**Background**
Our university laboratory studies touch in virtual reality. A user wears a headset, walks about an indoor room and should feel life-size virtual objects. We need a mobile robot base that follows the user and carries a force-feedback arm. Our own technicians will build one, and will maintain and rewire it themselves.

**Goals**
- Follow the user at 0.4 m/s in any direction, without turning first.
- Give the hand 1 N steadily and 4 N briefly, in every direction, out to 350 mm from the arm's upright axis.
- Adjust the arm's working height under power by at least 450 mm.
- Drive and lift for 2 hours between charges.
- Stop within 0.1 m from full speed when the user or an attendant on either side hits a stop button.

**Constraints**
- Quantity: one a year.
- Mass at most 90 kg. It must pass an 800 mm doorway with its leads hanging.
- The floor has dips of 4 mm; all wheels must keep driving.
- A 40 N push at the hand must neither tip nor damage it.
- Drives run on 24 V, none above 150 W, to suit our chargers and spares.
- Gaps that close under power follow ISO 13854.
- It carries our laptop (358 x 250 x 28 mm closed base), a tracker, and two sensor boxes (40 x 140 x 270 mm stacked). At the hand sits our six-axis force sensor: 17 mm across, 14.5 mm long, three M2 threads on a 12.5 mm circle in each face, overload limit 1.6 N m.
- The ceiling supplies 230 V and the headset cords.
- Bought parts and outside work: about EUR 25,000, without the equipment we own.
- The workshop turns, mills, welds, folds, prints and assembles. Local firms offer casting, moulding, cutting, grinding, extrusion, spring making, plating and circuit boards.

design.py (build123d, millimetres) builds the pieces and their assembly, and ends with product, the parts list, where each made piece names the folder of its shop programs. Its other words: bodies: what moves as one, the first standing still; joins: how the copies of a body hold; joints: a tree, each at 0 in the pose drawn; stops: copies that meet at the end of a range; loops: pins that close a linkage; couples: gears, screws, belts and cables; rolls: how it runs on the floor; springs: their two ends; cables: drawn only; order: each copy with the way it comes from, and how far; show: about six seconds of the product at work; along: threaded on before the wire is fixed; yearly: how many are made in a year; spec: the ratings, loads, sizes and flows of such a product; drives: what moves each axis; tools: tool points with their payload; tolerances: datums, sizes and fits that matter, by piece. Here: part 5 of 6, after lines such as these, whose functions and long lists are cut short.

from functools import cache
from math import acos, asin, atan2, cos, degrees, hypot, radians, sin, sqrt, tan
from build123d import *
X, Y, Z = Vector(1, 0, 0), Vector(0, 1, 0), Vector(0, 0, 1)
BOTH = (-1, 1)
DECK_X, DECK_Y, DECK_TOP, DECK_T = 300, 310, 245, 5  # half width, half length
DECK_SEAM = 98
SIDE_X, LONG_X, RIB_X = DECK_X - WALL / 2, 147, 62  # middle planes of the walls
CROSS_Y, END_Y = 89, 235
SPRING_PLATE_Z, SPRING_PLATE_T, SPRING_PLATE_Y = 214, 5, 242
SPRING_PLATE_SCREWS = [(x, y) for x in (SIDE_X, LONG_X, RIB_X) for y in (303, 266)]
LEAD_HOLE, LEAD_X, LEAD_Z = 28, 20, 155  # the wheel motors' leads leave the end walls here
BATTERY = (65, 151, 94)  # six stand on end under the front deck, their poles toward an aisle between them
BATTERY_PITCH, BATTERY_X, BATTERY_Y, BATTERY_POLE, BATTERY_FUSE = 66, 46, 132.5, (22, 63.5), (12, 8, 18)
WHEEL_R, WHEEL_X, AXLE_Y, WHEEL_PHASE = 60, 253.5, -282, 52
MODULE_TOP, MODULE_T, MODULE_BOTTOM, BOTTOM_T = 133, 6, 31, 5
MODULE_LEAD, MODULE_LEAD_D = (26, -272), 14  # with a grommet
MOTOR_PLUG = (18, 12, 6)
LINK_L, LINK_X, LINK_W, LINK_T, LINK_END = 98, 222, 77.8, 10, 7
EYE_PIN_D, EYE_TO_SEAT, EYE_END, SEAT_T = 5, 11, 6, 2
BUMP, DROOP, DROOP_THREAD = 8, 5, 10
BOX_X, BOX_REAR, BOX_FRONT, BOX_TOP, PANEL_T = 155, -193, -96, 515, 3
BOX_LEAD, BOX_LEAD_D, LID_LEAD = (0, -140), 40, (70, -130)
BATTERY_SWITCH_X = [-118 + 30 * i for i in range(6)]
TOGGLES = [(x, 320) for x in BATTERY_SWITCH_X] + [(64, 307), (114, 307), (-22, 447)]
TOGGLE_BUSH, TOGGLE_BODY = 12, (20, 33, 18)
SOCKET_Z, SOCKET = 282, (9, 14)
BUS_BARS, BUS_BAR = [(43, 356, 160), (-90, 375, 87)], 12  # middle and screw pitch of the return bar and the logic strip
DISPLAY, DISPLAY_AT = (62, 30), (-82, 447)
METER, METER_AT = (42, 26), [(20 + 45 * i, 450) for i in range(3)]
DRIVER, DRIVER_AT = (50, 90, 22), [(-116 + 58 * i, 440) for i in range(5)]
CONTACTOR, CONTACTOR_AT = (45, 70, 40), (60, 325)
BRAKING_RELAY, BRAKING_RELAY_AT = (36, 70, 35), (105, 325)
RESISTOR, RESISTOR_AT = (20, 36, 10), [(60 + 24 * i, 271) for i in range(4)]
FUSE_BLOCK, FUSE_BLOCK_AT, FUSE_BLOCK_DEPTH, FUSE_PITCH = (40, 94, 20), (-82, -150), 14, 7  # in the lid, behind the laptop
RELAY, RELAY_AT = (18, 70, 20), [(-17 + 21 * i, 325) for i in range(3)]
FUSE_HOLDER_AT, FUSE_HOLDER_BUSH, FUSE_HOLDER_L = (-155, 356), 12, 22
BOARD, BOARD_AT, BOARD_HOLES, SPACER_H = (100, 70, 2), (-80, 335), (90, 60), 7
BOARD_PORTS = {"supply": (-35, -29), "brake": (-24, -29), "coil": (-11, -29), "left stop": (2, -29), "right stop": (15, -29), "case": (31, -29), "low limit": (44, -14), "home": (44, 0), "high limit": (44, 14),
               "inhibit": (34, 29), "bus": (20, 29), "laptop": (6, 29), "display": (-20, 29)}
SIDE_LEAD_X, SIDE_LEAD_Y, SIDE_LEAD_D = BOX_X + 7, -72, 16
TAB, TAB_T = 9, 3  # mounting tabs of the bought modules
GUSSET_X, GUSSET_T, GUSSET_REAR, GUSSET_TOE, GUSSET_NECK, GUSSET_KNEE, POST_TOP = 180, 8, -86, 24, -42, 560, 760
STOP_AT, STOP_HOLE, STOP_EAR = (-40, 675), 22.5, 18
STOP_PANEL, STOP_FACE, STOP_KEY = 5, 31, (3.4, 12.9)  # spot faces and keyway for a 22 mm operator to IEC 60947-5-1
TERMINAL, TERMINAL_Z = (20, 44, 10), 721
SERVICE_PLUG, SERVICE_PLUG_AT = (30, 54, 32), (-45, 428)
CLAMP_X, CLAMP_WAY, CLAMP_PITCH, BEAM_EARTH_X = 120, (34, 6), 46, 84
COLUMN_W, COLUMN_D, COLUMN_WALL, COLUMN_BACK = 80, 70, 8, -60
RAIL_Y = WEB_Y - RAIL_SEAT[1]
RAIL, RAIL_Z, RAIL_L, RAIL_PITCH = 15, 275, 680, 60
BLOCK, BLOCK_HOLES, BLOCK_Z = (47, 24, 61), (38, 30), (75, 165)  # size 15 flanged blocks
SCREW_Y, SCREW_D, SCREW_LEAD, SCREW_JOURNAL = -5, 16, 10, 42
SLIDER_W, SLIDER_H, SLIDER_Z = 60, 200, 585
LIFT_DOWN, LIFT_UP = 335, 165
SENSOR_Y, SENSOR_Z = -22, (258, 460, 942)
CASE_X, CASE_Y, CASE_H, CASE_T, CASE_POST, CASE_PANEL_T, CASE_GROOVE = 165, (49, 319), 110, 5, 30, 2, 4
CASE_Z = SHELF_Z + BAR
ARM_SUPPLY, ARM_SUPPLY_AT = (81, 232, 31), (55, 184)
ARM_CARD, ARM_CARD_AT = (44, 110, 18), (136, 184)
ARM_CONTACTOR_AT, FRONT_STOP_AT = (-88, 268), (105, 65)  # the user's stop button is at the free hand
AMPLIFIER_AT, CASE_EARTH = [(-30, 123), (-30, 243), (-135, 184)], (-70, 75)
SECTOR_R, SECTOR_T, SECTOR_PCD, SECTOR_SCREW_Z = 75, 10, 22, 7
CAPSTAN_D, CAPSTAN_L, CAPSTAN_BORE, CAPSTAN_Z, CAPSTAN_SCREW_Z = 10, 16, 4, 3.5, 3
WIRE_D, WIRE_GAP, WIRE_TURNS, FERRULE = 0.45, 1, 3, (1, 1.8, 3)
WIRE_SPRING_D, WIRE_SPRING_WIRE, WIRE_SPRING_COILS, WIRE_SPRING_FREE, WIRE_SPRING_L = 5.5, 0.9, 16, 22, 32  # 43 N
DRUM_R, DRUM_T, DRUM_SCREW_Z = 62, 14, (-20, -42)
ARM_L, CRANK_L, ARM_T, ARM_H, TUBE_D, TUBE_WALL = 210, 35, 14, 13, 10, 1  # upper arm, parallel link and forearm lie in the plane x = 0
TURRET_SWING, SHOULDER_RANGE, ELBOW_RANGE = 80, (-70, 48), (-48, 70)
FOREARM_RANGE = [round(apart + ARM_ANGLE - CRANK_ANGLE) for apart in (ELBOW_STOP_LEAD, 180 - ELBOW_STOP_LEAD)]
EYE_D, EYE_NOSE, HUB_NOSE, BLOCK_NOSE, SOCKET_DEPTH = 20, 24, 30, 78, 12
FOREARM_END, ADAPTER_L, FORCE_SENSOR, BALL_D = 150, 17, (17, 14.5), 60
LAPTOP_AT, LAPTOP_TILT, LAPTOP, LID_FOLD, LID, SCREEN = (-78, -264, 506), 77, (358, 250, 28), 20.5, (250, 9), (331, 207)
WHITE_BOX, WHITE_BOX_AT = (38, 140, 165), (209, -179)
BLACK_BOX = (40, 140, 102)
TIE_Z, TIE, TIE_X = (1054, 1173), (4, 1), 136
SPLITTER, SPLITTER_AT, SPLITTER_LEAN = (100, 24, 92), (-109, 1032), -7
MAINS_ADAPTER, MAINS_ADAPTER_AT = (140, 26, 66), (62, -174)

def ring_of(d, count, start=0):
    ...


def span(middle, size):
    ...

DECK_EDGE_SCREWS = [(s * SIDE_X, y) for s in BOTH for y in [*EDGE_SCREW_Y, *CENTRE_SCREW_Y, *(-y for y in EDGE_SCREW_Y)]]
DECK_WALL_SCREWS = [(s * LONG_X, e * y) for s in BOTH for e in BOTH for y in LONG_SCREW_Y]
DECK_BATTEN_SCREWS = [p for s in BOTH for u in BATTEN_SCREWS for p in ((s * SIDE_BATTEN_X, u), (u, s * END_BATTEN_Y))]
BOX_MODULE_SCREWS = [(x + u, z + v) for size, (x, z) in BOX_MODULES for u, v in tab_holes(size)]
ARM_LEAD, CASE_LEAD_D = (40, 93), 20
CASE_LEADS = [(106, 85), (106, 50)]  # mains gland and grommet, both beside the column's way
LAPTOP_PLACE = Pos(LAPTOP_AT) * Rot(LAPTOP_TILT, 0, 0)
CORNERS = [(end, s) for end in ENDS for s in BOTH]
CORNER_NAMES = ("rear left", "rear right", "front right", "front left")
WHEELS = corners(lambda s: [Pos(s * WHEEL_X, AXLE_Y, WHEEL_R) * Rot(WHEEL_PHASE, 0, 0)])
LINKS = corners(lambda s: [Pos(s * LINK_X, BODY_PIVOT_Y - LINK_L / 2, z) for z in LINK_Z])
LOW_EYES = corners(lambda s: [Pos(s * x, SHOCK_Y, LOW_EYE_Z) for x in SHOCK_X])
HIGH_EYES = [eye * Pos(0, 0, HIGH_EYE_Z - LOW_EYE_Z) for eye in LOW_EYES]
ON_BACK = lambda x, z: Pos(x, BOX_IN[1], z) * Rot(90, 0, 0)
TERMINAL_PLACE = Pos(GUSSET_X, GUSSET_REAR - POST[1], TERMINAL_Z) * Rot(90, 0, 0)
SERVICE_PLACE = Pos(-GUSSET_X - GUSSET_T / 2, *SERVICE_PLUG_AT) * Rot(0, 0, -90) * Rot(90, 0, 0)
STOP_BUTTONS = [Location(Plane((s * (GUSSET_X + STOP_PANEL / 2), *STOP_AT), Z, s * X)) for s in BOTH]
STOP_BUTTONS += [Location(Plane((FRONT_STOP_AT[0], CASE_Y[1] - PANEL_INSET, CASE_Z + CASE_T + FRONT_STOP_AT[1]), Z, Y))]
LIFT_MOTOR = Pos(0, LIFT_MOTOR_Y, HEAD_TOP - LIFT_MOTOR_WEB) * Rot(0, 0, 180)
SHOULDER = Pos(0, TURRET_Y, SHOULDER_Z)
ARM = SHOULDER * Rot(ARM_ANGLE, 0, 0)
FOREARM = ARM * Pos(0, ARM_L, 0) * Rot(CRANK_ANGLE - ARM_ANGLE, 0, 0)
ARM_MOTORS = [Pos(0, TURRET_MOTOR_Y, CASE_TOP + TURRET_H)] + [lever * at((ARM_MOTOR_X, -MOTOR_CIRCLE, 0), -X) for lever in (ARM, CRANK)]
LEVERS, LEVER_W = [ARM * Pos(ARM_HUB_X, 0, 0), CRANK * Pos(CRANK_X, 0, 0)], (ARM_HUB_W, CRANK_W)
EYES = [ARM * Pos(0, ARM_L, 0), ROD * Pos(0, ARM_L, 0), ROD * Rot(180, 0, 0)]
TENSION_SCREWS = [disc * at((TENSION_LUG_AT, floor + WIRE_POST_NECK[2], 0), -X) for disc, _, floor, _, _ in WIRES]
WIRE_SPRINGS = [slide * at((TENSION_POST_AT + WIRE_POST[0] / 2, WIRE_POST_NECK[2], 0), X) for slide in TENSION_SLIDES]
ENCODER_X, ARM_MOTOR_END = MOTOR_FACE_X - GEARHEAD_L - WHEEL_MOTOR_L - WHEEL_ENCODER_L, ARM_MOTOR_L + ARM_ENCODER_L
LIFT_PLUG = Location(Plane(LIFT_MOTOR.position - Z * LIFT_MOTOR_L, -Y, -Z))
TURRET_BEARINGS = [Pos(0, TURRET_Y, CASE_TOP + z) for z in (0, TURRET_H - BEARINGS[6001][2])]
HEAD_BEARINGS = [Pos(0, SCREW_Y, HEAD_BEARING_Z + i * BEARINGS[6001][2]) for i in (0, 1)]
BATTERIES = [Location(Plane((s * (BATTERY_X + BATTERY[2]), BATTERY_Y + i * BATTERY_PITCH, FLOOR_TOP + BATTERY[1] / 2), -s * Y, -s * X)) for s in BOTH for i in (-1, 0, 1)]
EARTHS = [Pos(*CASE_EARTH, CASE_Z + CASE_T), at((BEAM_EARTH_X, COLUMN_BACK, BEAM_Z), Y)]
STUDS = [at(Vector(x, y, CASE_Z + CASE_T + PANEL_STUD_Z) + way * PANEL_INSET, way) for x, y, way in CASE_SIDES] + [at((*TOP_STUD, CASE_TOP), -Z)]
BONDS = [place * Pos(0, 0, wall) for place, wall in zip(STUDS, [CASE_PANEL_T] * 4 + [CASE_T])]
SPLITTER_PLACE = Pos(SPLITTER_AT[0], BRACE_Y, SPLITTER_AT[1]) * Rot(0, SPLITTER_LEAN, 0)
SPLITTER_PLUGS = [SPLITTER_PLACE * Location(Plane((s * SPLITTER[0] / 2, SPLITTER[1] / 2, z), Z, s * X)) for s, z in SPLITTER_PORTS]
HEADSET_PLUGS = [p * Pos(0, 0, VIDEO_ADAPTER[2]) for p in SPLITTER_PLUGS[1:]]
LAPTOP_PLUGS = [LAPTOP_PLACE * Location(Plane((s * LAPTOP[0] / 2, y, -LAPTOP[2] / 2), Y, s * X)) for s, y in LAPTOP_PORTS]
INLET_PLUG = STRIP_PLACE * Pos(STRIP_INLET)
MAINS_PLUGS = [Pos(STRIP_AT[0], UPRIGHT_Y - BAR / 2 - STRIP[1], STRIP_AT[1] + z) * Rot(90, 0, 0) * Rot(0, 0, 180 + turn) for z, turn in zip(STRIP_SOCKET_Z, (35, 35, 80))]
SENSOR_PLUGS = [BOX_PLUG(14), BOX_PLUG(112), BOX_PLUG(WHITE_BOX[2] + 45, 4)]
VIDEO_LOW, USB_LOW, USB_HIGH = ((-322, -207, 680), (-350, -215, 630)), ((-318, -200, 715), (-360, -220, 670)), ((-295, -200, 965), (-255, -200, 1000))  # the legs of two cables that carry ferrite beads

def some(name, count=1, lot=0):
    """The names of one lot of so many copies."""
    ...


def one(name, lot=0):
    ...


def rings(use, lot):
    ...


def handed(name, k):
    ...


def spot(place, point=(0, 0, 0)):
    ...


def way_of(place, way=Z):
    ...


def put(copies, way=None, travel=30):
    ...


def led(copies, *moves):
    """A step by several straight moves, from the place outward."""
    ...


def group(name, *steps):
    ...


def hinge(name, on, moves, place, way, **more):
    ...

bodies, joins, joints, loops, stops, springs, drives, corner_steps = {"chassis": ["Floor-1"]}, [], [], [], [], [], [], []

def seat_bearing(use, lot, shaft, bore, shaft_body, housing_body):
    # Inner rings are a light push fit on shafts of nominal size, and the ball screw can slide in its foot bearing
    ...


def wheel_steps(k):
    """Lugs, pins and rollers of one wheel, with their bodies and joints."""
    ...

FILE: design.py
for k, ((end, s), corner) in enumerate(zip(CORNERS, CORNER_NAMES)):
    module, wheel, upper, lower = (f"{corner} {part}" for part in ("module", "wheel", "upper link", "lower link"))
    right, left, out, inward, fore, aft = (way_of(end, w) for w in (X, -X, s * X, -s * X, Y, -Y))
    shaft, cheeks = one("Wheel shaft", k), [one("Left cheek", k), one("Right cheek", k)][::s]  # inner, outer
    lugs, pins, bushes = some("Pivot lug", 4, k), some("Link pin", 8, k), some("Link bush", 8, k)
    low_ears, high_ears = some("Spring ear", 4, k), some("Spring ear", 4, k + 4)
    bodies[module] = [handed("module top", k), *cheeks, one("Motor plate", k), one("Wheel gearmotor", k), one("Module bottom", k), one("Module back", k), *some("Motor cover", 2, k), *lugs[:2], *bushes[0:2], *bushes[4:6], *low_ears,
                      *some("Lower eye pin", 2, k), *(copy for name, count in (("Gearmotor screw", 4), ("Motor plug", 1), ("Module grommet", 1), ("Module top screw", 12), ("Cover screw", 8), ("Cover end screw", 4), ("Module bottom screw", 4), ("Module back screw", 6), ("Module pivot screw", 4), ("Ear screw", 16)) for copy in some(name, count, k))]
    bodies[wheel] = [handed("hub", k), shaft, one("Cross pin", k), one("Coupling", k), one("Gearmotor shaft", k), *some("Coupling screw, thread lock", 2, k), *some("Roller lug", 6, k), *some("Roller pin", 6, k),
                     *some("Roller pin screw, thread lock", 6, k), *some("Lug screw, thread lock", 12, k), *some("Roller screw, thread lock", 12, k)]
    bodies[upper], bodies[lower] = [one("Link", 2 * k), *pins[:4]], [one("Link", 2 * k + 1), *pins[4:]]
    joins += [[one("Cross pin", k), shaft, "press"], [one("Cross pin", k), handed("hub", k), "press"]]
    joins += [[pin, one("Link", 2 * k + i // 4), "press"] for i, pin in enumerate(pins)] + [[bush, lugs[i % 4], "press"] for i, bush in enumerate(bushes)]
    for i, cheek in enumerate(cheeks):
        seat_bearing("Wheel", 2 * k + i, shaft, cheek, wheel, module)

    travel = [round(-57.296 * DROOP / LINK_L, 2), round(57.296 * BUMP / LINK_L, 2)]
    pivot = lambda i, v: LINKS[2 * k + i] * Pos(0, v * LINK_L / 2, 0)
    joints += [hinge(f"{corner} suspension", "chassis", upper, pivot(0, 1), -X, range=travel), hinge(module, upper, module, pivot(0, -1), -X), hinge(lower, "chassis", lower, pivot(1, 1), -X), hinge(wheel, module, wheel, WHEELS[k] * Rot(0, 0, 180 * (k // 2)), -X)]
    loops.append({"between": [lower, module], "at": spot(pivot(1, -1)), "axis": right})
    drives.append({"joint": wheel, "by": [one("Wheel gearmotor", k), one("Gearmotor shaft", k)], "rated": 2.6, "peak": 7, "speed": 595, "brake": False})
    stops += [{"joint": f"{corner} suspension", "at": travel[0], "between": [one("Droop screw, thread lock", 2 * k), one("Guide tube", 2 * k)]}, {"joint": f"{corner} suspension", "at": travel[1], "between": [one("Guide rod", 2 * k), one("Guide tube", 2 * k)]}]

    shock_steps = []
    for j, which in enumerate(("Outer", "Inner")):
        i, spring = 2 * k + j, one(f"{which} spring", k)
        tube, plunger = f"{corner} {which.lower()} guide tube", f"{corner} {which.lower()} guide rod"
        bodies[tube], bodies[plunger] = [one("Guide tube", i)], [one("Guide rod", i), one("Droop screw, thread lock", i)]
        joints += [hinge(tube, "chassis", tube, HIGH_EYES[i], X), {"name": plunger, "type": "slide", "on": tube, "moves": plunger, "at": spot(LOW_EYES[i], (0, 0, 28)), "axis": [0, 0, 1], "range": [-DROOP, BUMP]}]
        loops.append({"between": [plunger, module], "at": spot(LOW_EYES[i]), "axis": right})
        springs.append({"copy": spring, "from": [plunger, spot(LOW_EYES[i], (0, 0, EYE_TO_SEAT))], "to": [tube, spot(HIGH_EYES[i], (0, 0, -EYE_TO_SEAT))]})
        joins += [[one(pin, i), ear, "press"] for pin, ears in (("Lower eye pin", low_ears), ("Upper eye pin", high_ears)) for ear in ears[2 * j:2 * j + 2]]
        shock_steps += [group(tube, put(one("Guide rod", i)), put(spring, Z, 40), put(one("Guide tube", i), Z, 45), put(one("Droop screw, thread lock", i), Z, 45)), put(f"@{tube}", aft, 60), put([one("Lower eye pin", i), one("Upper eye pin", i)], out, 36)]

    lug_steps = [step for i, lug in enumerate(lugs) for step in (
        group(f"{corner} lug {i + 1}", put(lug), put([bushes[i], bushes[i + 4]], (right, left)[i % 2], 12)),)]
    corner_steps += [
        group(f"{corner} seat", put(one("Spring plate", k)), put(one("Rib", k), Z), put(some("Spring plate screw", 6, k)[4:], -Z, 15), put(high_ears, -Z), put(some("Ear screw", 16, k + 4), -Z, 12)),
        put(f"@{corner} seat", aft, 80), put(some("Spring plate screw", 6, k)[:4], -Z, 15),
        group(wheel, put(handed("hub", k)), put(shaft, out, 90), put(one("Cross pin", k), way_of(WHEELS[k]), 45), *wheel_steps(k)),
        *[group(f"{corner} cheek {i + 1}", put(cheek), put(rings("Wheel", 2 * k + i), (out, inward)[i], 10)) for i, cheek in enumerate(cheeks)],
        group(f"{corner} motor", put(one("Motor plate", k)), put([one("Wheel gearmotor", k), one("Gearmotor shaft", k)], inward, 40), put(some("Gearmotor screw", 4, k), out, 20), put(one("Motor plug", k), inward, 8),
              put(some("Motor cover", 2, k), inward), put(some("Cover end screw", 4, k), out, 20)),
        *[group(f"{corner} link {i + 1}", put(one("Link", 2 * k + i)), put(pins[4 * i:4 * i + 4:2], left, 16), put(pins[4 * i + 1:4 * i + 4:2], right, 16)) for i in (0, 1)],
        *lug_steps,
        group(f"{corner} linkage", put(f"@{corner} lug 1"), put(f"@{corner} link 1", right, 15), put(f"@{corner} link 2", right, 15), put(f"@{corner} lug 3", left, 15), put(f"@{corner} lug 2", right, 15), put(f"@{corner} lug 4", right, 15),
              put(one("Module back", k), aft), put(some("Module pivot screw", 4, k), aft, 20)),
        group(module, put(f"@{wheel}"), put(f"@{corner} cheek 1", inward, 30), put(f"@{corner} cheek 2", out, 15), put(one("Coupling", k), inward, 20), put(f"@{corner} motor", inward, 20), put(some("Coupling screw, thread lock", 2, k), way_of(WHEELS[k]), 18),
              put(handed("module top", k), Z), put([*some("Module top screw", 12, k), one("Module grommet", k)], Z, 18), put(some("Cover screw", 8, k), Z, 15), put(one("Module bottom", k), -Z), put(some("Module bottom screw", 4, k), -Z, 15),
              put(low_ears, Z), put(some("Ear screw", 16, k), Z, 12), put(f"@{corner} linkage", fore), put(some("Module back screw", 6, k), fore, 18)),
        put(f"@{module}", aft, 230), put(some("Body pivot screw", 4, k), fore, 20), *shock_steps]

bodies["carriage"] = [copy for name, count in (
    ("Slider", 1), ("Rail block", 2), ("Rail block screw", 8), ("Ball nut", 1), ("Ball nut screw", 6), ("Carriage plate", 1), ("Carriage screw", 4), ("Upright", 2), ("Upright screw", 6), ("Shelf rail", 2), ("Brace", 2),
    ("Cross bar", 3), ("Cross bar screw", 6), ("Brace strap", 4), ("Strap bolt", 8), ("Frame nut", 11), ("Frame washer", 25), ("Case base", 1), ("Shelf screw", 2), ("Shelf bolt", 2), ("Earth lug", 1), ("Earth screw", 1), ("Case post", 4), ("Case base screw", 4),
    ("Case side panel", 2), ("Case rear panel", 1), ("Case front panel", 1), ("Arm power supply", 1), ("Arm interface card", 1), ("Arm amplifier", 3), ("Amplifier screw", 12), ("Case top", 1), ("Case top screw", 4), ("Tracker station", 1), ("Warning label", 1), ("Case top grommet", 1), ("Panel grommet", 1), ("Mains gland", 1), ("Gland nut", 1),
    ("Turret housing", 1), ("Motor stand", 1), ("Turret housing screw", 5), ("Arm motor", 1), ("Turret motor screw", 2), ("Earth stud", 5), ("Earth nut", 5), ("Socket strip", 1), ("Strip bolt", 1), ("Strip screw", 1), ("Breakaway plug", 1),
    ("Cable tie", 2), ("Mains plug", 3), ("Video splitter", 1), ("Video adapter", 2), ("Headset plug", 2), ("Corner block", 2), ("Corner screw", 2)) for copy in some(name, count)] + ["Video plug-2", "Motor plug-6", "Contactor-2", "Emergency stop button-3", "Stop button nut-3", *some("Earth lug", 7)[2:]]
bodies["lift screw"] = ["Ball screw-1", "Screw pulley-1", "Pulley screw, thread lock-1", "Pulley nut, thread lock-1"]
bodies["lift rotor"] = ["Lift motor shaft-1", "Motor pulley-1", "Motor pulley screw, thread lock-1"]
bodies["turret"] = ["Turret sector-1", "Turret shaft-1", "Turret shim-1", "Turret nut, thread lock-1", "Drum-1", "Shoulder axle-1", "Stop block-1", "Shoulder spacer-1", "Crank spacer-1", *some("Lever stop pin", 3), *some("Turret stop pin", 2),
                    *some("Sector screw", 3), *some("Yoke post", 2), *some("Yoke screw", 4), *some("Drum screw", 4), *some("Axle screw", 2),
                    *some("Wire post", 6), *some("Tension slide", 3), *some("Tension screw, thread lock", 3), *some("Wire ferrule", 6), *some("Wire spring", 3)]
bodies["upper arm"] = ["Arm hub-1", "Upper arm tube-1", "Rod eye-1", "Counterweight-1", "Arm motor-2", "Motor plug-7", *some("Motor cap screw", 2)]
bodies["crank"] = ["Elbow crank-1", "Motor cap-1", "Arm motor-3", "Motor plug-8", "Pivot pin-1", "Pivot shim-5", *some("Motor cap screw", 2, 1)]
bodies["parallel link"] = ["Parallel tube-1", "Rod eye-2", "Rod eye-3"]
bodies["forearm"] = ["Elbow block-1", "Forearm tube-1", "Sensor adapter-1", "Force sensor-1", "Grip ball-1", *some("Force sensor screw", 3), *some("Grip ball screw", 3), "Elbow stop pin-1", *some("Elbow pin", 2), *some("Pivot shim", 4)]
for j, body in enumerate(("forearm", "forearm", "crank")):
    bodies[body] += [one("Pivot nut", j), one("Eye spacer", j), one("Pivot washer", j)]
ARM_AXES, ARM_CARRIERS = ("turret", "shoulder", "elbow"), ("carriage", "upper arm", "crank")
ARM_RATIOS = [(2 * r + WIRE_D) / CAPSTAN_D for r in (SECTOR_R, DRUM_R, DRUM_R)]
bodies |= {f"{axis} rotor": [one("Arm motor shaft", i), one("Capstan", i), one("Capstan screw, thread lock", i)] for i, axis in enumerate(ARM_AXES)}

seat_bearing("Foot", 0, "Ball screw-1", "Column foot-1", "lift screw", "chassis")
for i in (0, 1):
    seat_bearing("Head", i, "Ball screw-1", "Column head-1", "lift screw", "chassis")
    seat_bearing("Turret", i, "Turret shaft-1", "Turret housing-1", "turret", "carriage")
    seat_bearing("Shoulder", i, "Shoulder axle-1", "Arm hub-1", "turret", "upper arm")
    seat_bearing("Shoulder", i + 2, "Shoulder axle-1", "Elbow crank-1", "turret", "crank")
    for j, (pin, pin_body, eye_body) in enumerate((("Elbow pin-1", "forearm", "upper arm"), ("Elbow pin-2", "forearm", "parallel link"), ("Pivot pin-1", "crank", "parallel link"))):
        seat_bearing("Eye", 2 * j + i, pin, one("Rod eye", j), pin_body, eye_body)

joins += [[copy, "Switch panel-1", "snap"] for copy in some("Charging socket", 6) + some("Voltmeter", 3) + ["Display-1"]]
joins += [["Pivot pin-1", "Elbow crank-1", "press"], ["Elbow stop pin-1", "Elbow block-1", "press"]]
joins += [[pin, host, "press"] for pin, host in zip(some("Lever stop pin", 3) + some("Turret stop pin", 2), ("Drum-1", "Drum-1", "Stop block-1", "Turret sector-1", "Turret sector-1"))]
joins += [[tie, copy, "tie"] for tie in some("Cable tie", 2) for copy in ("Socket strip-1", "Upright-2")]
joins += [["Arm motor-2", "Counterweight-1", "clamp"], ["Arm motor-3", "Motor cap-1", "clamp"]]
joins += [[pin, "Column-1", "press"] for pin in some("Column dowel", 4)]
joins += [[post, host, "press"] for post, host in zip(some("Wire post", 6), ("Turret sector-1", "Drum-1", "Drum-1", *some("Tension slide", 3)))]
BONDED = [*some("Case side panel", 2), "Case rear panel-1", "Case front panel-1", "Case top-1"]
joins += [[one("Earth stud", i), sheet, "press"] for i, sheet in enumerate(BONDED)]
springs += [{"copy": one("Wire spring", i), "from": ["turret", spot(place)], "to": ["turret", spot(place, (0, 0, WIRE_SPRING_L))]} for i, place in enumerate(WIRE_SPRINGS)]
joins += [[a, b, "glue"] for a, b in (
    ("Upper arm tube-1", "Arm hub-1"), ("Upper arm tube-1", "Rod eye-1"), ("Parallel tube-1", "Rod eye-2"), ("Parallel tube-1", "Rod eye-3"), ("Forearm tube-1", "Elbow block-1"), ("Sensor adapter-1", "Forearm tube-1"),
    ("Upper buffer-1", "Column head-1"), ("Upper buffer-2", "Column head-1"), ("Lower buffer-1", "Stop tube-1"), *((foot, "Sensor interface box-1") for foot in some("Interface box foot", 4)),
    ("Warning label-1", "Case top-1"), ("Battery pad-1", "Battery clamp-1"), ("Battery pad-2", "Battery clamp-1"), ("Rest pad-1", "Laptop rest-1"), ("Lip mat-1", "Laptop rest-1"), *zip(some("Hook pad", 2), some("Rest hook", 2)),
    # Laboratory boxes are stuck on with hook-and-loop tape, and can be pulled off
    ("Sensor interface box-1", "Rear deck-1"), ("Acquisition box-1", "Sensor interface box-1"), ("Video splitter-1", "Upright-1"), ("Tracker station-1", "Case top-1"), ("Laptop adapter-1", "Box lid-1"))]
PLUGS = [*zip(("Video plug-1", *some("USB plug", 3), "Laptop power plug-1"), ["Laptop-1"] * 5, LAPTOP_PLUGS), ("Breakaway plug-1", "Socket strip-1", INLET_PLUG),
         *zip(("Video plug-2", *some("Video adapter", 2)), ["Video splitter-1"] * 3, SPLITTER_PLUGS), *zip(some("Headset plug", 2), some("Video adapter", 2), HEADSET_PLUGS),
         *zip(some("Mains plug", 3), ["Socket strip-1"] * 3, MAINS_PLUGS),
         *zip(("Sensor plug-1", "Interface plug-1", "Acquisition plug-1"), ("Sensor interface box-1", "Sensor interface box-1", "Acquisition box-1"), SENSOR_PLUGS)]
# Plugs and fuse holders are pushed on by hand, and held by their contact springs or thumb screws; the plugs' tongues are drawn as one round pin
joins += [[plug, host, "press"] for plug, host, _ in PLUGS] + [[one("Battery fuse", i), one("Battery", i), "press"] for i in range(6)]
joins += [[plug, motor, "press"] for plug, motor in zip(some("Motor plug", 8), [*some("Wheel gearmotor", 4), "Lift motor-1", *some("Arm motor", 3)])]
joins += [["Laptop-1", copy, "rests"] for copy in ("Laptop rest-1", "Rest pad-1")]
joins += [[battery, "Floor-1", "rests"] for battery in some("Battery", 6)]  # between frame and walls, and pressed down by the foam

joints += [
    {"name": "lift", "type": "slide", "on": "chassis", "moves": "carriage", "at": [0, RAIL_Y + RAIL / 2, SLIDER_Z + sum(BLOCK_Z) / 2], "axis": [0, 0, 1], "range": [-LIFT_DOWN, LIFT_UP]},
    hinge("lift screw", "chassis", "lift screw", HEAD_BEARINGS[1], Z), hinge("lift rotor", "chassis", "lift rotor", LIFT_MOTOR, Z),
    hinge("turret", "carriage", "turret", TURRET_BEARINGS[1], Z, range=[-TURRET_SWING, TURRET_SWING]),
    # Both levers turn on the turret's axle, the upper arm stopped both ways by one pin and the crank by two; one more pin at the elbow keeps them 31 to 149 degrees apart.
    hinge("shoulder", "turret", "upper arm", LEVERS[0], X, range=list(SHOULDER_RANGE), after={"elbow": 0}), hinge("elbow", "turret", "crank", LEVERS[1], X, range=list(ELBOW_RANGE)),
    # But for the forearm's, the other hinges of a parallelogram, here and in the suspension, have no range of their own: the loop sets it.
    hinge("forearm", "upper arm", "forearm", EYES[0], X, range=FOREARM_RANGE), hinge("parallel link", "crank", "parallel link", EYES[2], X),
    *[hinge(f"{axis} rotor", on, f"{axis} rotor", place, Z) for axis, on, place in zip(ARM_AXES, ARM_CARRIERS, ARM_MOTORS)]]
loops.append({"between": ["parallel link", "forearm"], "at": spot(EYES[1]), "axis": [1, 0, 0]})
stops += [{"joint": "lift", "at": -LIFT_DOWN, "between": ["Ball nut-1", "Lower buffer-1"]}, {"joint": "lift", "at": LIFT_UP, "between": ["Slider-1", "Upper buffer-1"]}]
stops += [{"joint": "turret", "at": e * TURRET_SWING, "between": [pin, "Motor stand-1"]} for e, pin in zip(BOTH, some("Turret stop pin", 2)[::-1])]
stops += [{"joint": "shoulder", "at": end, "between": ["Arm hub-1", "Lever stop pin-3"]} for end in SHOULDER_RANGE]
stops += [{"joint": "elbow", "at": end, "between": ["Elbow crank-1", pin]} for end, pin in zip(ELBOW_RANGE, some("Lever stop pin", 2))]
stops += [{"joint": "forearm", "at": end, "between": [eye, "Elbow stop pin-1"]} for end, eye in zip(FOREARM_RANGE, some("Rod eye", 2))]
couples = [{"follows": "lift screw", "drive": "lift", "ratio": -360 / SCREW_LEAD, "between": ["Ball screw-1", "Ball nut-1"], "unit": True},
           {"follows": "lift rotor", "drive": "lift screw", "between": ["Motor pulley-1", "Screw pulley-1"], "belt": "Lift belt-1"},
           *[{"follows": f"{axis} rotor", "drive": axis, "ratio": -ratio, "cable": True} for axis, ratio in zip(ARM_AXES, ARM_RATIOS)]]
drives += [{"joint": "lift", "by": ["Lift motor-1", "Lift motor shaft-1"], "rated": 300, "peak": 500, "speed": 200, "brake": True},
           *[{"joint": axis, "by": [one("Arm motor", i), one("Arm motor shaft", i)], "rated": round(0.03 * ratio, 2), "peak": 1.8, "speed": 360, "brake": False} for i, (axis, ratio) in enumerate(zip(ARM_AXES, ARM_RATIOS))]]


def sides(name, count, travel=20, inward=False):
    """Screws or plates that come from the left, then their twins from the right."""
    return [put(some(name, count, i), (-s if inward else s) * X, travel) for i, s in enumerate(BOTH)]


def deck_screws(front):
    lots = {"Deck edge screw": DECK_EDGE_SCREWS, "Deck wall screw": DECK_WALL_SCREWS, "Batten screw": DECK_BATTEN_SCREWS}
    return [one(name, i) for name, places in lots.items() for i, (_, y) in enumerate(places) if (y > DECK_SEAM) == front]


def with_bearings(name, copy, use, lot, spacer):
    return group(name, put(copy), put(rings(use, 2 * lot), -X, 12), put(spacer, X, 32), put(rings(use, 2 * lot + 1), X, 12))


def with_stud(i):
    """A sheet of the case with its earth stud, lug and nut."""
    return [put(BONDED[i]), put(one("Earth stud", i), way_of(STUDS[i], -Z), 15), put(one("Earth lug", i + 2), way_of(STUDS[i]), 15), put(one("Earth nut", i), way_of(STUDS[i]), 15)]


def in_fork(j, link):
    """An eye and its shims slide into the fork; then pin, washer and nut."""
    back = way_of(FOREARM)
    return [put(link, back, 30), put(some("Pivot shim", 2, j), back, 15), put(one("Elbow pin", j), -X, 45), put(one("Pivot washer", j), X, 12), put(one("Pivot nut", j), X, 12)]


UP_REST, OFF_REST = way_of(LAPTOP_PLACE, Y), way_of(LAPTOP_PLACE)
UP_FOREARM, OFF_FOREARM = way_of(FOREARM, Y), way_of(FOREARM, -Y)
order = [
    put("Floor-1"), put(some("Long wall", 2), Z), put(some("End wall", 2), Z, 200), put(some("Cross wall", 4), Z, 200), put(some("Floor screw", 20), -Z, 15),
    *sides("Cross wall screw", 6, 15, inward=True), *sides("End wall screw", 6, 15), *sides("Side wall", 1), *sides("Side wall screw", 12, 15), put(some("Wall grommet", 2), -Y, 12), put(some("Wall grommet", 2, 1), Y, 12),
    *corner_steps,
    put("Battery frame-1", Z, 12), put(some("Battery post", 2), Z), put(some("Battery post screw", 2), -Z, 25), put(some("Batten", 4), Z),
    group("centre deck", put("Centre deck-1"), put(some("Gusset", 2), Z), put(some("Gusset screw", 6), -Z, 18), put(some("Post", 2), -Y), put(some("Post screw", 16), -Y, 20), put("Deck grommet-1", Z, 10),
          put("Terminal block-1", -Y), put(some("Terminal screw", 2), -Y, 12), put("Service plug-1", -X), put(some("Terminal screw", 2, 1), -X, 12), *sides("Emergency stop button", 1, 50), *sides("Stop button nut", 1, 35, inward=True),
          put("Beam-1", Z, 60), *sides("Beam end screw", 2, 25)),
    group("column foot", put("Column foot-1"), put(rings("Foot", 0), Z, 12), put("Stop tube-1", Z), put(some("Stop tube screw", 2), Z, 15), put("Lower buffer-1", Z)),
    group("slider", put("Slider-1"), put(["Ball screw-1", "Ball nut-1"], -Z, 480), put(some("Ball nut screw", 6), -Z, 25)),
    group("column head", put("Column head-1"), put(rings("Head", 0), Z, 20), put(rings("Head", 1), Z, 12), put("Bearing retainer-1", Z), put(some("Retainer screw", 4), Z, 15), put(some("Upper buffer", 2), -Z),
          put(["Lift motor-1", "Lift motor shaft-1"], -Z, 45), put(some("Lift motor washer", 2), Z), put(some("Lift motor screw", 2), Z, 15), put("Motor plug-5", -Z, 8)),
    # The linear unit is closed on the bench: the head is pressed on while the screw's lower end stands on the anvil, and the foot while its upper end does.
    group("column", put("Column-1"), put(some("Column dowel", 2), -Z, 12), put(some("Column dowel", 2, 1), Z, 12), put(["Lift rail-1", *some("Rail block", 2)], Y, 60), put(some("Rail screw", 6), Y, 20),
          put(some("Rail screw", 6, 1), Y, 20) | {"aside": {copy: [0, 0, -250] for copy in some("Rail block", 2)}}, put("@slider", Y, 60), put(some("Rail block screw", 8), Y, 70),
          put("@column head", Z, 170), put(some("Column head screw", 4), Z, 35), put("@column foot", -Z, 190), put("Column cover-1", Y), put(some("Column cover screw", 4), Y, 15)),
    put("@centre deck", Z), put("@column", Z, 200), put(some("Column foot screw", 4), -Z, 35), led(some("Limit switch", 3), 20 * X, 200 * Y), led(some("Limit switch nut", 3), 25 * X, 200 * Y),
    put("Rear deck-1", Z), put(deck_screws(front=False), Z, 20),
    put(some("Beam screw", 4), -Y, 20), put(["Cable clamp-1", "Earth lug-2"], Y), put([*some("Cable clamp screw", 2), "Earth screw-2"], Y, 15),
    # The belt is laid round both loose pulleys, and the three go on together.
    group("belt drive", put("Screw pulley-1"), {"put": ["Lift belt-1"], "in_place": "wound"}, led("Motor pulley-1", 35 * Y, 30 * Z)),
    put("@belt drive", Z), put("Pulley screw, thread lock-1", X, 12), put("Pulley nut, thread lock-1", Z, 12), put("Motor pulley screw, thread lock-1", -Y, 10),
    put("Belt cap-1", Z, 35), put(some("Belt cap screw", 4), Z, 45), put("Stop bar-1", Z), put(some("Stop bar screw", 2), Z),
    group("box back", put("Box back-1"), put([*some("Servo driver", 5), "Contactor-1", "Braking relay-1", *some("Braking resistor", 4), *some("Undervoltage relay", 3), *some("Board spacer", 4)], -Y),
          put("Controller board-1", -Y), put(some("Driver screw", len(BOX_MODULE_SCREWS)) + some("Board screw", 4), -Y, 15)),
    group("box lid", put("Box lid-1"), put(some("Rest bracket", 2), Z), put(some("Bracket screw", 4), -Z, 15), put("Fuse block-1", Z), put(some("Fuse block screw", 2), Z, 15)),
    group("control box", put("Box floor-1"), put("Box side-1", -X), put("Right box side-1", X), *sides("Box side screw", 2, 15), put("Fuse holder-1", X), put("Fuse holder nut-1", -X, 20),
          put("@box back", Y, 70), put(some("Box back screw", 6), Y, 15)),
    led("@control box", 10 * Z, -230 * Y), put([*some("Box floor screw", 4), "Floor grommet-1"], Z, 15), put("@box lid", Z), put("Lid grommet-1", Z, 12), put(some("Box side screw", 2, 2), -X, 15), put(some("Box side screw", 2, 3), X, 15),
    group("switch panel", put("Switch panel-1"), put([*some("Toggle switch", 9), "Return bar-1", "Logic strip-1", *some("Tie mount", 2)], Y, 30),
          put([*some("Toggle nut", 9), *some("Bus bar screw", 4), *some("Tie mount screw", 2), *some("Charging socket", 6), *some("Voltmeter", 3), "Display-1"], -Y, 25)),
    led("@switch panel", -30 * Y, 10 * Z, -150 * Y), put(some("Panel screw", 18), -Y, 15),
    put("Carriage plate-1", Y), put(some("Carriage screw", 4), Y, 25),
    group("shelf", put("Cross bar-1"), *sides("Upright", 1), put(some("Shelf rail", 2), Z), put("Cross bar-2", Z), put(some("Brace", 2), Vector(0, 1, -1).normalized()), put("Cross bar-3", -Z),
          put(some("Frame washer", 3, 2), -X), put(some("Frame washer", 3, 3), X), *sides("Cross bar screw", 3, 35),
          put(some("Corner block", 2), -Y), put("Frame washer-24", -X), put("Frame washer-25", X), *sides("Corner screw", 1, 40),
          *sides("Brace strap", 2), *sides("Strap bolt", 4, 40), put(some("Frame washer", 4, 3), X, 15), put(some("Frame washer", 4, 4), -X, 15), *sides("Frame nut", 4, 15, inward=True),
          put("Case base-1", Z), put(some("Shelf screw", 2) + some("Shelf bolt", 2), Z, 45), put(some("Frame washer", 2, 10), -Z, 15), put(some("Frame nut", 2, 4), -Z, 15)),
    put("@shelf", Y), put(some("Frame washer", 6), Y), put(some("Upright screw", 6), Y, 35),
    put([*some("Case post", 4), "Arm power supply-1", "Arm interface card-1", "Contactor-2", *some("Arm amplifier", 3), "Earth lug-1"], Z), put(some("Case base screw", 4), -Z, 20), put([*some("Amplifier screw", 12), "Earth screw-1"], Z, 10),
    *[step for i in range(4) for step in (group(f"case panel {i + 1}", *with_stud(i)), put(f"@case panel {i + 1}", Z, 115))], put(["Panel grommet-1", "Mains gland-1"], -Y, 15), put("Gland nut-1", Y, 12),
    put("Emergency stop button-3", Y, 50), put("Stop button nut-3", -Y, 40),
    *[with_bearings(f"eye {j + 1}", one("Rod eye", j), "Eye", j, one("Eye spacer", j)) for j in range(3)],
    with_bearings("arm hub", "Arm hub-1", "Shoulder", 0, "Shoulder spacer-1"), with_bearings("elbow crank", "Elbow crank-1", "Shoulder", 1, "Crank spacer-1"),
    *[group(f"{axis} motor", put([one("Arm motor", i), one("Arm motor shaft", i)]), put(one("Capstan", i), way_of(ARM_MOTORS[i]), 15), put(one("Capstan screw, thread lock", i), way_of(ARM_MOTORS[i], Y), 10),
            put(one("Motor plug", i + 5), X, 8)) for i, axis in enumerate(ARM_AXES) if i],
    group("upper arm", put("@arm hub"), put("Upper arm tube-1", way_of(ARM, Y), 15), put("@eye 1", way_of(ARM, Y), 15)),
    group("parallel link", put("Parallel tube-1"), put("@eye 2", way_of(ARM, Y), 15), put("@eye 3", way_of(ARM, -Y), 15)),
    group("grip", put("Force sensor-1"), put("Sensor adapter-1", UP_FOREARM, 8), put(some("Force sensor screw", 3), UP_FOREARM, 8), put("Grip ball-1", OFF_FOREARM, 8), put(some("Grip ball screw", 3), OFF_FOREARM, 75)),
    group("forearm", put("Elbow block-1"), put("Elbow stop pin-1", -X, 35), put("Forearm tube-1", OFF_FOREARM, 15), put("@grip", OFF_FOREARM, 15)),
    group("crank", put("@elbow crank"), put("Pivot pin-1", -X, 60), put("Pivot shim-5", X, 35)),
    group("drum", put("Drum-1"), put(some("Lever stop pin", 2), X), put(["Wire post-2", "Wire post-3"], Y, 12)), group("stop block", put("Stop block-1"), put("Lever stop pin-3", -X)),
    group("linkage", put("@forearm"), *in_fork(0, "@upper arm"), *in_fork(1, "@parallel link"), put("Shoulder axle-1", -X, 80), put("@crank", -X, 80), put("Pivot washer-3", X, 12), put("Pivot nut-3", X, 12),
          put("@stop block", X, 50), put("@drum", -X, 35), *sides("Yoke post", 1), *sides("Axle screw", 1), *sides("Drum screw", 2),
          *[step for i, lever in enumerate(LEVERS) for step in (put(f"@{ARM_AXES[i + 1]} motor", way_of(lever, -Y), 30), put(("Counterweight-1", "Motor cap-1")[i], way_of(lever, -Y)), put(some("Motor cap screw", 2, i), way_of(lever, -Y), 25))]),
    group("turret", put("Turret sector-1"), put("Wire post-1", Y, 12), put([*some("Turret stop pin", 2), "Turret shaft-1"], -Z), put(some("Sector screw", 3), Z, 18), put("@linkage", Z), put(some("Yoke screw", 4), -Z, 20)),
    group("turret housing", put("Turret housing-1"), put(rings("Turret", 0), -Z, 12), put(rings("Turret", 1), Z, 12)),
    group("motor stand", put("Motor stand-1"), put(["Arm motor-1", "Arm motor shaft-1"], -Z, 80), put(some("Turret motor screw", 2), Z, 10), put("Capstan-1", Z, 15), put("Capstan screw, thread lock-1", Y, 10), put("Motor plug-6", -Z, 8)),
    group("case top", *with_stud(4), put("@turret housing", Z), put("@motor stand", Z), put(some("Turret housing screw", 5), -Z, 15), put("@turret", Z, 75), put("Turret shim-1", -Z, 12), put("Turret nut, thread lock-1", -Z, 12)),
    put("@case top", Z), put(some("Case top screw", 4), Z, 20), put(["Tracker station-1", "Warning label-1", "Case top grommet-1"], Z),
    # The wires are crimped on the bench, and hung on the finished arm from the front.
    *[step for i in range(3) for step in (group(f"tensioner {i + 1}", put(one("Tension slide", i)), put(one("Wire post", i + 3), Y, 12)), put(f"@tensioner {i + 1}", Y, 25),
                                          put(one("Tension screw, thread lock", i), way_of(TENSION_SCREWS[i]), 28))],
    put(some("Wire ferrule", 6), Y, 15), put(some("Wire spring", 3), Y, 15),
    put("Laptop adapter-1", Z), put("Laptop rest-1", OFF_REST), put(some("Rest screw", 4), OFF_REST, 15), put(["Rest pad-1", "Lip mat-1"], UP_REST), put(some("Rest hook", 2), UP_REST), put(some("Hook screw", 2), [-v for v in UP_REST], 15),
    put(some("Hook pad", 2), UP_REST, 50), put(["Laptop-1", "Laptop screen-1"], UP_REST, 70),
    group("interface box", put("Sensor interface box-1"), put(some("Interface box foot", 4), -X)), led("@interface box", 10 * Z, 120 * X), put("Acquisition box-1", X, 60),
    put("Socket strip-1", -Y), put(["Strip bolt-1", "Strip screw-1"], -Y, 40), put("Frame washer-23", Y, 15), put("Frame nut-11", Y, 15), {"put": some("Cable tie", 2), "in_place": "tied"}, put("Video splitter-1", -X, 70),
    *[put(plug, way_of(place), 20) for plug, _, place in PLUGS], put(["Video ferrite-1", *some("USB ferrite", 2)], -X),
    # The batteries go in last, by the way they are changed: the front deck is their hatch, and the rear two slide back under the centre deck.
    led(some("Battery", 6)[::3], (BATTERY_PITCH + 4) * Y, 200 * Z), put(some("Battery", 6)[2::3], Z, 200), put(some("Battery", 6)[1::3], Z, 200),
    *[led(one("Battery fuse", i), 8 * Vector(way_of(place)), 25 * Z, (1 - i % 3) * BATTERY_PITCH * Y + 10 * Z, 40 * Z) for i, place in enumerate(BATTERIES)],
    group("battery clamp", put("Battery clamp-1"), put(some("Battery pad", 2), -Z)), led("@battery clamp", 8 * Z, 32 * Y, 60 * Z), put(some("Battery clamp screw", 2), Z, 50),
    put("Front deck-1", Z), put(deck_screws(front=True), Z, 20),
]


def cable(d, colour, *way, ease=6):
    """A cable through the corners of its way, each rounded over so many diameters. A body's name holds for the corners after it."""
    body, corners = "chassis", []
    for item in way:
        if isinstance(item, str):
            body = item
        else:
            corners.append((body, Vector(item)))
    through = []
    for i, ((here, a), (there, b)) in enumerate(zip(corners, corners[1:])):
        leg, first, last = b - a, i == 0, i == len(corners) - 2
        cut = min(ease * d, leg.length * (0.9 if first or last else 0.5))
        stations = [(here, a + leg.normalized() * cut * (not first)), (there, b - leg.normalized() * cut * (not last))]
        through += [[on, [round(v, 2) for v in p], [round(v, 4) for v in leg.normalized()]] for on, p in stations[:1 + ((stations[1][1] - stations[0][1]).length > 0.5)]]
    return {"d": d, "finish": f"{colour} plastic", "through": through}


def hanging(d, colour, *way):
    return cable(d, colour, *way, ease=100)


def strip_of(place, size, across=0):
    """A place on the terminal strip of a bought module."""
    return Vector(spot(place, (across, TAB + 4.5 - size[1] / 2, size[2] + 6)))


def tail_of(plug, length):
    return [spot(plug, (0, 0, length + 10)), spot(plug, (0, 0, length + 40))]


def port(name):
    return Vector(spot(ON_BACK(*BOARD_AT), (*BOARD_PORTS[name], SPACER_H + BOARD[2])))


AISLE_Y, LOFT_Z = -154, 392  # in the control box the wires run between the panel's parts and those of the back
UP_HOLE = iter([(BOX_LEAD[0] + 4 * i, BOX_LEAD[1] + 4 * j) for i in range(2, -4, -1) for j in range(-2, 4)])
DOWN_HOLE = iter([(LID_LEAD[0] + x, LID_LEAD[1] + y) for x, y in ring_of(22, 9) + [(0, 0)]])
driver = lambda i, across=0: strip_of(ON_BACK(*DRIVER_AT[i]), DRIVER, across)
contactor = lambda across: strip_of(ON_BACK(*CONTACTOR_AT), CONTACTOR, across)
braking = lambda across: strip_of(ON_BACK(*BRAKING_RELAY_AT), BRAKING_RELAY, across)
resistor = lambda i, across: strip_of(ON_BACK(*RESISTOR_AT[i]), RESISTOR, across)
fuse = lambda way, e, across=0: Vector(FUSE_BLOCK_AT[0] + FUSE_PITCH * (4.5 - way), FUSE_BLOCK_AT[1] + 9 * e + across, BOX_TOP - FUSE_BLOCK_DEPTH)
relay = lambda i, across: strip_of(ON_BACK(*RELAY_AT[i]), RELAY, across)
logic_fuse = lambda across: Vector(BOX_X - FUSE_HOLDER_L, FUSE_HOLDER_AT[0], FUSE_HOLDER_AT[1] + across)
lead_of = lambda plug, across=0, length=14: [spot(plug, (MOTOR_PLUG[0] / 2 + x, across, MOTOR_PLUG[2] / 2)) for x in (0, length)]
behind_panel = lambda place, depth, across=0: Vector(place[0], BOX_REAR + depth, place[1] + across)
toggle = lambda i, across=0: behind_panel(TOGGLES[i], PANEL_T + TOGGLE_BODY[2] + 7, across)
bus = lambda i, way: behind_panel((BUS_BARS[i][0] - BUS_BARS[i][2] / 2 + 10 * way + 5, BUS_BARS[i][1]), PANEL_T + BUS_BAR)


def aisle(point):
    return Vector(point.X, AISLE_Y, point.Z)


def jumper(d, colour, start, end):
    return cable(d, colour, start, aisle(start), aisle(end), end)


def to_fuse(d, start, end):
    return cable(d, "red", start, aisle(start), (end.X, AISLE_Y, end.Z - 40), end - Z * 16, end)


def from_below(end, z=200):
    """Up through the deck and the box's floor, to a terminal."""
    x, y = next(UP_HOLE)
    return [(x, y, z), (x, y, LOFT_Z if end.Z > LOFT_Z else 272), (end.X, AISLE_Y, LOFT_Z if end.Z > LOFT_Z else 272), aisle(end), end]


def from_above(end, z=560):
    """Down through the box's lid, to a terminal."""
    x, y = next(DOWN_HOLE)
    return [(x, y, z), (x, y, BOX_TOP - 14), (x - 25, AISLE_Y, BOX_TOP - 32), (end.X, AISLE_Y, max(LOFT_Z, end.Z + 30)), aisle(end), end]

# Rails. Each battery has a 30 A fuse on its plus blade and a 30 A toggle, whose other position lays it on its charging socket, through a 5 A fuse; each two lie in series.
#   Drives A, 24 V, 14 A at peak and 1 A in the mean: batteries 1 and 2, 20 A fuse, first pole of the contactor, servo drivers 1 and 2.
#   Drives B, 24 V, 24 A at peak and 1.6 A in the mean: batteries 3 and 4, 25 A fuse, second pole of the contactor, servo drivers 3 to 5.
#     Both are wired in 2.5 mm2, and return by the return bar and the service plug. A 2 A fuse on each feeds its voltmeter and its undervoltage relay.
#   Logic, 24 V 0.8 A: batteries 5 and 6, the 3 A fuse in the box's side, the logic toggle and the contact of a third undervoltage relay, to the logic strip, its voltmeter and the board.
#     The board's switching regulator makes 5 V 0.1 A for itself and the display. No wire of 0.75 mm2 lies behind more than 5 A.
#   Mains, 230 V 3.5 A: overhead cord to the socket strip, by a plug that pulls out; from there the arm's supply, the laptop's adapter (19.5 V 6.7 A) and the video splitter.
#     The chassis, and the case's base, top and four panels, are earthed by their lugs.
#   Arm, 24 V 21 A: from its supply through both poles of the second contactor to the three amplifiers.
# Loads and signals
#   Wheel motors 1 to 4, 2.5 A and 7 A at peak: servo drivers 1 to 4, by a yellow and a blue wire; their encoders by the white cable. Every motor has a plug.
#     Each yellow wire passes a contact of the braking relay. When that drops, the motor works on 3.3 ohm, and the base stops from 0.4 m/s in about 0.08 m.
#   Lift motor, 6 A and 10 A at peak, with its encoder: servo driver 5. Its brake, 0.4 A: the board's brake output, through that driver's ready contact,
#     so it opens only while the driver has power and holds the carriage.
#   Stop chain, at the board's stop and case plugs: three stop buttons, the drive toggle and the contacts of two undervoltage relays, all in series.
#     It feeds the coils of both contactors and of the braking relay, and the brake, so it takes the power from all eight motors.
#     The relays watch rails A and B between fuse and return bar: a battery switched off or flat, a blown fuse or a pulled service plug stops the base and sets the brake.
#     As a second channel, the first contactor's auxiliary contact enables the arm's amplifiers, and the front button's second contact lies in the arm contactor's coil lead.
#     The board reads both mirror contacts in series, and closes the coils only after both contactors have dropped.
#   Three limit switches: the board's inputs; low and high go on from there to the limit inputs of servo driver 5, which stop the lift within 3 mm without the processor.
#   Servo drivers: the board's RS-485 bus. Laptop: by a USB serial cable to the board, by USB to the acquisition box, which it powers, and to the arm's interface card.
#   Arm motors, 1.2 A and 7 A at peak: the three amplifiers in the case. The interface card sets their currents and counts the encoders, by one cable to each.
#   Force sensor: its lead runs along the arm to the interface box, and the thick cable from there to the acquisition box. Tracker and headset: the overhead cords.
# Red, blue, yellow and the black wires of the power rails are single cores. Every other cable has all the cores that its load needs, and is drawn as one
cables = []


def past_column(s, lane, z):
    """From the aisle between the batteries, over the rear two and beside the column."""
    return [(s * 20, 46 + lane, z), (s * (84 + lane), 46 + lane, z), (s * (84 + lane), -100, z)]


for i, battery in enumerate(BATTERIES):
    for e, colour, height in zip(BOTH, ("black", "red"), (6, BATTERY_FUSE[2])):
        (x, y, z), s, lane = spot(battery, (e * BATTERY_POLE[0], BATTERY_POLE[1], BATTERY[2] + height)), BOTH[i // 3], 7 * (i % 3) + 2 * e
        cables.append(cable(3, colour, (x, y, z), (s * 12, y, z), (s * 8, y, 172 - lane), (s * 3, 58, 172 - lane), (s * 3, 46 + lane, 224), *past_column(s, lane, 224), *from_below(toggle(i, 2 * e))))
    charger = lambda e: behind_panel((BATTERY_SWITCH_X[i], SOCKET_Z), 14, 3 * e)
    cables += [to_fuse(3, toggle(i, -8), fuse(9 - i, -1)), to_fuse(2, charger(1), fuse(9 - i, 1)), jumper(2, "black", toggle(i, -12), charger(-1))]
for j, place in enumerate(METER_AT):
    cables += [jumper(3, "red", toggle(2 * j, 12), toggle(2 * j + 1, 8)), jumper(2, "black", behind_panel(place, 20, -4), bus(0, 12 + j)), jumper(2, "black", relay(j, -2), bus(0, 8 + j))]
for j in (0, 1):
    link = [fuse(j, 1, 4), fuse(j + 2, -1)]
    cables += [to_fuse(3, toggle(2 * j + 1, 12), fuse(j, -1)), to_fuse(3, contactor(5 * j + 11), fuse(j, 1)), cable(3, "red", link[0], link[0] - Z * 20, link[1] - Z * 20, link[1]),
               to_fuse(2, behind_panel(METER_AT[j], 20, 4), fuse(j + 2, 1)), to_fuse(2, relay(j, -4), fuse(j + 2, 1, 4))]
for k, ((end, s), corner) in enumerate(zip(CORNERS, CORNER_NAMES)):
    for j, (d, colour, u) in enumerate(((2, "yellow", -4), (4, "white", 0), (2, "blue", 4))):
        x, y, hole = s * MODULE_LEAD[0] + u, MODULE_LEAD[1], s * LEAD_X + u
        module = [spot(end, p) for p in (*[(s * (ENCODER_X - MOTOR_PLUG[2] / 2), AXLE_Y + u, WHEEL_R + MOTOR_PLUG[0] / 2 + up) for up in (0, 16)], (x, y, 110), (x, y, MODULE_TOP + 4))]
        wall = [spot(end, p) for p in ((x, y, LEAD_Z + 9), (hole, -END_Y - 16, LEAD_Z + 3), (hole, 25 - END_Y, LEAD_Z + 3))]
        inside = [(-hole, 180, 125), (-hole, 56, 125), (-hole, 54 + u, 232), *past_column(-s, 8 + u, 232)[1:]] if k > 1 else [(hole, 55 - END_Y, 195)]
        cables.append(cable(d, colour, f"{corner} module", *module, "chassis", *wall, *inside, *from_below(driver(k, 4 * j - 4) if j else braking(6 * k - 11))))
    cables += [jumper(2, "yellow", driver(k, -4), braking(6 * k - 13)), jumper(2, "yellow", braking(6 * k - 9), resistor(k, -4)), jumper(2, "blue", resistor(k, 4), driver(k, 6))]

cables += [*[jumper(3, "red", contactor(3 * i - 17), driver(i, 19)) for i in range(5)], *[jumper(3, "black", driver(i, 14), bus(0, i)) for i in range(5)],
           jumper(3, "black", toggle(0, 8), toggle(2, 8)), jumper(3, "black", toggle(4, 8), bus(0, 6)),
           *[cable(d, "red", end, aisle(end), logic_fuse(u) - X * 12, logic_fuse(u)) for d, end, u in ((3, toggle(5, 12), 2), (2, toggle(7), -2))],
           jumper(2, "red", toggle(7, 10), relay(2, -4)), jumper(2, "red", toggle(7, 10), relay(2, 1)), jumper(2, "red", relay(2, 4), bus(1, 7)), jumper(2, "black", bus(0, 5), bus(1, 6)),
           jumper(2, "red", bus(1, 1), port("supply") - X * 1.25), jumper(2, "black", port("supply") + X * 1.25, bus(1, 2)), jumper(2, "red", bus(1, 3), behind_panel(METER_AT[2], 20, 4)),
           jumper(4, "grey", port("coil"), contactor(4)), jumper(2, "red", contactor(7), braking(11)), jumper(2, "black", braking(13), contactor(2)),
           jumper(3, "grey", relay(1, 1), relay(0, 4)), jumper(3, "grey", relay(0, 1), toggle(6)), jumper(3, "grey", toggle(6, 10), port("left stop")), jumper(3, "black", port("brake"), driver(4, 9)),
           jumper(3, "grey", port("inhibit"), driver(4, -8)), jumper(3, "grey", port("display"), toggle(8)), jumper(3, "grey", toggle(8, 10), behind_panel(DISPLAY_AT, 18)),
           *[jumper(3, "grey", a, driver(i, -18)) for i, a in enumerate([port("bus")] + [driver(i, -14) for i in range(4)])]]

BUTTON_X = GUSSET_X - STOP_PANEL / 2 - 34
down_post = lambda u: [(-SIDE_LEAD_X + u, SIDE_LEAD_Y, 290), (-SIDE_LEAD_X + u, SIDE_LEAD_Y, 222), (-SIDE_LEAD_X + u, -45, 195), (-100, -45, 195)]
for u, colour, terminal in ((-4, "blue", toggle(2, 8)), (4, "yellow", bus(0, 7))):
    plug = strip_of(SERVICE_PLACE, SERVICE_PLUG, 2 * u)
    cables.append(cable(4, colour, plug, plug - X * 14, (-212, 22, 365 + u), (-198, 40, 320 + 2 * u), (-165, 34, 305 + u), *down_post(u), *from_below(terminal)))
terminal = lambda across: strip_of(TERMINAL_PLACE, TERMINAL, across)
switch = lambda i, x=75: [(SLIDER_W / 2 + 30, SENSOR_Y, SENSOR_Z[i]), (x, SENSOR_Y, SENSOR_Z[i]), (x, -84, SENSOR_Z[i] + 10)]
adapter = lambda e: [(MAINS_ADAPTER_AT[0] + e * (MAINS_ADAPTER[0] / 2 + x), MAINS_ADAPTER_AT[1], BOX_TOP + MAINS_ADAPTER[2] / 2) for x in (0, 20 + 8 * e)]
bond = lambda s: [(s * x, -y, z) for x, y, z in ((RIB_X - 3, SPRING_PLATE_SCREWS[-1][1], SPRING_PLATE_Z - 2), (24, 280, 218), (24, 285, 172))]  # it joins the two rear spring plates
cables += [
    *[cable(4, "grey", *[(x - BUTTON_X, STOP_AT[0] + v, STOP_AT[1]) for x in (0, 20)], (20 - BUTTON_X, SIDE_LEAD_Y + v, 620), *[(-SIDE_LEAD_X, SIDE_LEAD_Y + v, z) for z in (580, 222)],
            (-SIDE_LEAD_X, -45, 195 + v), (-100, -45, 195 + v), *from_below(end)) for v, end in ((-2, relay(1, 4)), (2, port("left stop") + X * 1.25))],
    cable(4, "#7ab51d", *bond(-1), *bond(1)[::-1]),
    cable(4, "black", (BUTTON_X, *STOP_AT), (BUTTON_X - 6, *STOP_AT), (BUTTON_X - 6, -135, 690), terminal(-3) - Y * 25, terminal(-3)),
    hanging(4, "black", terminal(3), terminal(3) - Y * 14, (255, -120, 725), (240, -120, 815), (150, -120, 850), (90, -120, 760), *from_above(port("right stop"))),
    cable(6, "black", *lead_of(LIFT_PLUG, -2.5, 30), *from_above(driver(4), 650)),
    cable(3, "black", *lead_of(LIFT_PLUG, 3.5, 36), *from_above(driver(4, 5), 640)),
    cable(3, "grey", *switch(0, 81), (81, -84, 530), *from_above(port("low limit"), 530)),
    cable(3, "grey", *switch(1), (75, -84, 540), *from_above(port("home"), 540)),
    cable(3, "grey", *switch(2), *from_above(port("high limit"), 760)),
]

# Cables to the carriage are clamped on the beam and tied to the right upright; between the two they hang in a bight, which gives the lift its stroke.
# All that rides on the carriage stays a finger's gap to the right of the column, or in front of it.
BIGHT_Z, OVERHEAD_Z = 560, 1650  # the cords go on to the ceiling
mains = lambda i: [spot(MAINS_PLUGS[i], (0, y, 10)) for y in (48, 85)]
over_beam = lambda u: [(CLAMP_X + u, -95, 800), (CLAMP_X + u, COLUMN_BACK + 3, 800)]
bight = lambda u, x, y: [(CLAMP_X + u, COLUMN_BACK + 3, 670), (CLAMP_X + u, COLUMN_BACK + 3, BIGHT_Z), "carriage", (x, y, BIGHT_Z), (x, y, 960)]
up_ties = lambda x, y: [(x, y, z) for z in span(TIE_Z[1], 100)]
into_case = lambda i, u: [(CASE_LEADS[i][0] + u[0], y, CASE_Z + CASE_T + CASE_LEADS[i][1] + u[1]) for y in (CASE_Y[0] - 50, CASE_Y[0] + 9, CASE_Y[0] + 34)]
supply = lambda across: strip_of(Pos(*ARM_SUPPLY_AT, CASE_Z + CASE_T), ARM_SUPPLY, across)
card = lambda across: strip_of(Pos(*ARM_CARD_AT, CASE_Z + CASE_T), ARM_CARD, across)
arm_contactor = lambda across: strip_of(Pos(*ARM_CONTACTOR_AT, CASE_Z + CASE_T), CONTACTOR, across)
front_stop = lambda across: [spot(STOP_BUTTONS[2], (0, across, -STOP_PANEL - 34 - z)) for z in (30, 0)]
amplifier = lambda i, across: strip_of(Pos(*AMPLIFIER_AT[i], CASE_Z + CASE_T), DRIVER, across)
onto = lambda point, z=1285: [(point.X, point.Y, z), point]
earth = lambda i, u: Vector(spot(EARTHS[i], (u, 0, 1)))
slack_loop = lambda u: [(ARM_LEAD[0] + u[0], ARM_LEAD[1] + u[1], z) for z in (1280, 1325, 1390)] + [(110 + u[0], 63 + u[1], 1430), (100 + u[0], 143 + u[1], 1515)]
black_box = lambda y: (WHITE_BOX_AT[0], y, DECK_TOP + WHITE_BOX[2] + BLACK_BOX[2])
thick_leg = lambda i: Vector(232, -326, 390) + Vector(3, -2, -46) * i
cables += [
    hanging(6, "black", tail_of(LAPTOP_PLUGS[0], 34)[0], *VIDEO_LOW, (-362, -215, 590), (-325, -205, 600), (-275, -190, 660), (-298, -150, 740), "carriage", (-312, -70, 865), (-264, 0, 950), (-248, 73, 1040), tail_of(SPLITTER_PLUGS[0], 34)[0]),
    hanging(4, "black", tail_of(LAPTOP_PLUGS[1], 26)[0], *USB_LOW, (-378, -228, 595), (-335, -222, 590), (-270, -180, 640), (-296, -165, 740), (-312, -190, 900), *USB_HIGH, (-150, -175, 980), (-70, -150, 720), *from_above(port("laptop"), 700)),
    hanging(4, "black", *tail_of(LAPTOP_PLUGS[2], 26), (195, -200, 690), (190, -200, 560), (178, -215, 450), (172, -235, 470), (176, -205, 560), (WHITE_BOX_AT[0], -160, 570), black_box(-160)),
    hanging(10, "black", *tail_of(SENSOR_PLUGS[2], 34), *map(thick_leg, range(4)), (160, -340, 248), (135, -280, 262), (171, -215, 290), (171, -200, 420), (171, -135, 420), (171, -140, 262), (171, -262, 256), (190, -352, 262), (222, -352, 357), *tail_of(SENSOR_PLUGS[1], 36)[:1]),
    hanging(3, "black", *tail_of(SENSOR_PLUGS[0], 20), (175, -300, 250), (161, -240, 260), (161, -190, 420), (161, -130, 560), *over_beam(14.5), *bight(14.5, 133, 19), *up_ties(133, 19), *into_case(1, (5, 2)), *slack_loop((3, 3)),
            "turret", spot(SHOULDER, (58, -20, 35)), "upper arm", spot(ARM, (44, 15, 22)), spot(ARM, (8, 70, 4)), spot(ARM, (8, ARM_L - 75, 0)), "forearm", spot(FOREARM, (20, -BLOCK_NOSE, 22)),
            *[spot(FOREARM, (0, -FOREARM_END - ADAPTER_L - FORCE_SENSOR[1] / 2, z)) for z in (20, FORCE_SENSOR[0] / 2)]),
    hanging(5, "black", *tail_of(LAPTOP_PLUGS[3], 26), (195, -190, 610), (140, -130, 600), *over_beam(9.5), *bight(9.5, 132, 25), *up_ties(132, 25), *into_case(1, (0.5, 4.5)), *onto(card(14), 1262)),
    hanging(3, "grey", *from_above(contactor(0), 620)[::-1], *over_beam(-9), *bight(-9, 124, 19), *up_ties(124, 19), *into_case(1, (4, -3)), *onto(amplifier(0, 8), 1265)),
    hanging(5, "grey", *from_above(port("case"), 630)[::-1], *over_beam(3.5), *bight(3.5, 132, 31.5), *up_ties(132, 31.5), *into_case(1, (-4.5, -1)), *front_stop(4)),
    cable(4, "grey", "carriage", *front_stop(-4)[::-1], *onto(arm_contactor(0), 1290)),
    hanging(3, "#7ab51d", earth(1, 4), earth(1, 14) + Z * 45, (CLAMP_X - 14, COLUMN_BACK + 3, 790), *bight(-14, 124, 24), *up_ties(124, 24), *into_case(1, (0, -5.5)), *onto(earth(0, 4), 1250)),
    cable(3, "#7ab51d", "carriage", *onto(earth(0, -4), 1275)[::-1], *onto(supply(24), 1275)),
    *[cable(3, "#7ab51d", "carriage", spot(lug, (4, 0, 1)), spot(lug, (14, 0, 16)), (CASE_EARTH[0], 110 + 6 * i, 1290), *onto(earth(0, -4) + Y * (i - 2), 1260)) for i, lug in enumerate(BONDS)],
    hanging(4, "black", *adapter(-1), (-18, -174, 610), spot(LAPTOP_PLACE, (LAPTOP[0] / 2 + 50, 130, -60)), *tail_of(LAPTOP_PLUGS[4], 14)[::-1]),
    hanging(6, "black", *adapter(1), (170, -125, 600), (130, -110, 640), *over_beam(-3), *bight(-3, 125, 31), (125, 31, 1110), (195, 20, 1085), *mains(2)[::-1]),
    hanging(6, "black", "carriage", *mains(1), (150, 0, 940), (185, -5, 960), (170, -25, 1150), (CASE_LEADS[0][0] + 12, -25, 1240), *into_case(0, (0, 0)), *onto(supply(32))),
    hanging(6, "black", "carriage", *mains(0), (130, 0, 925), (82, 15, 915), (78, 84, 925), (20, 84, 950), spot(SPLITTER_PLACE, (30, SPLITTER[1] / 2, -SPLITTER[2] / 2 - 35)), spot(SPLITTER_PLACE, (30, SPLITTER[1] / 2, -SPLITTER[2] / 2))),
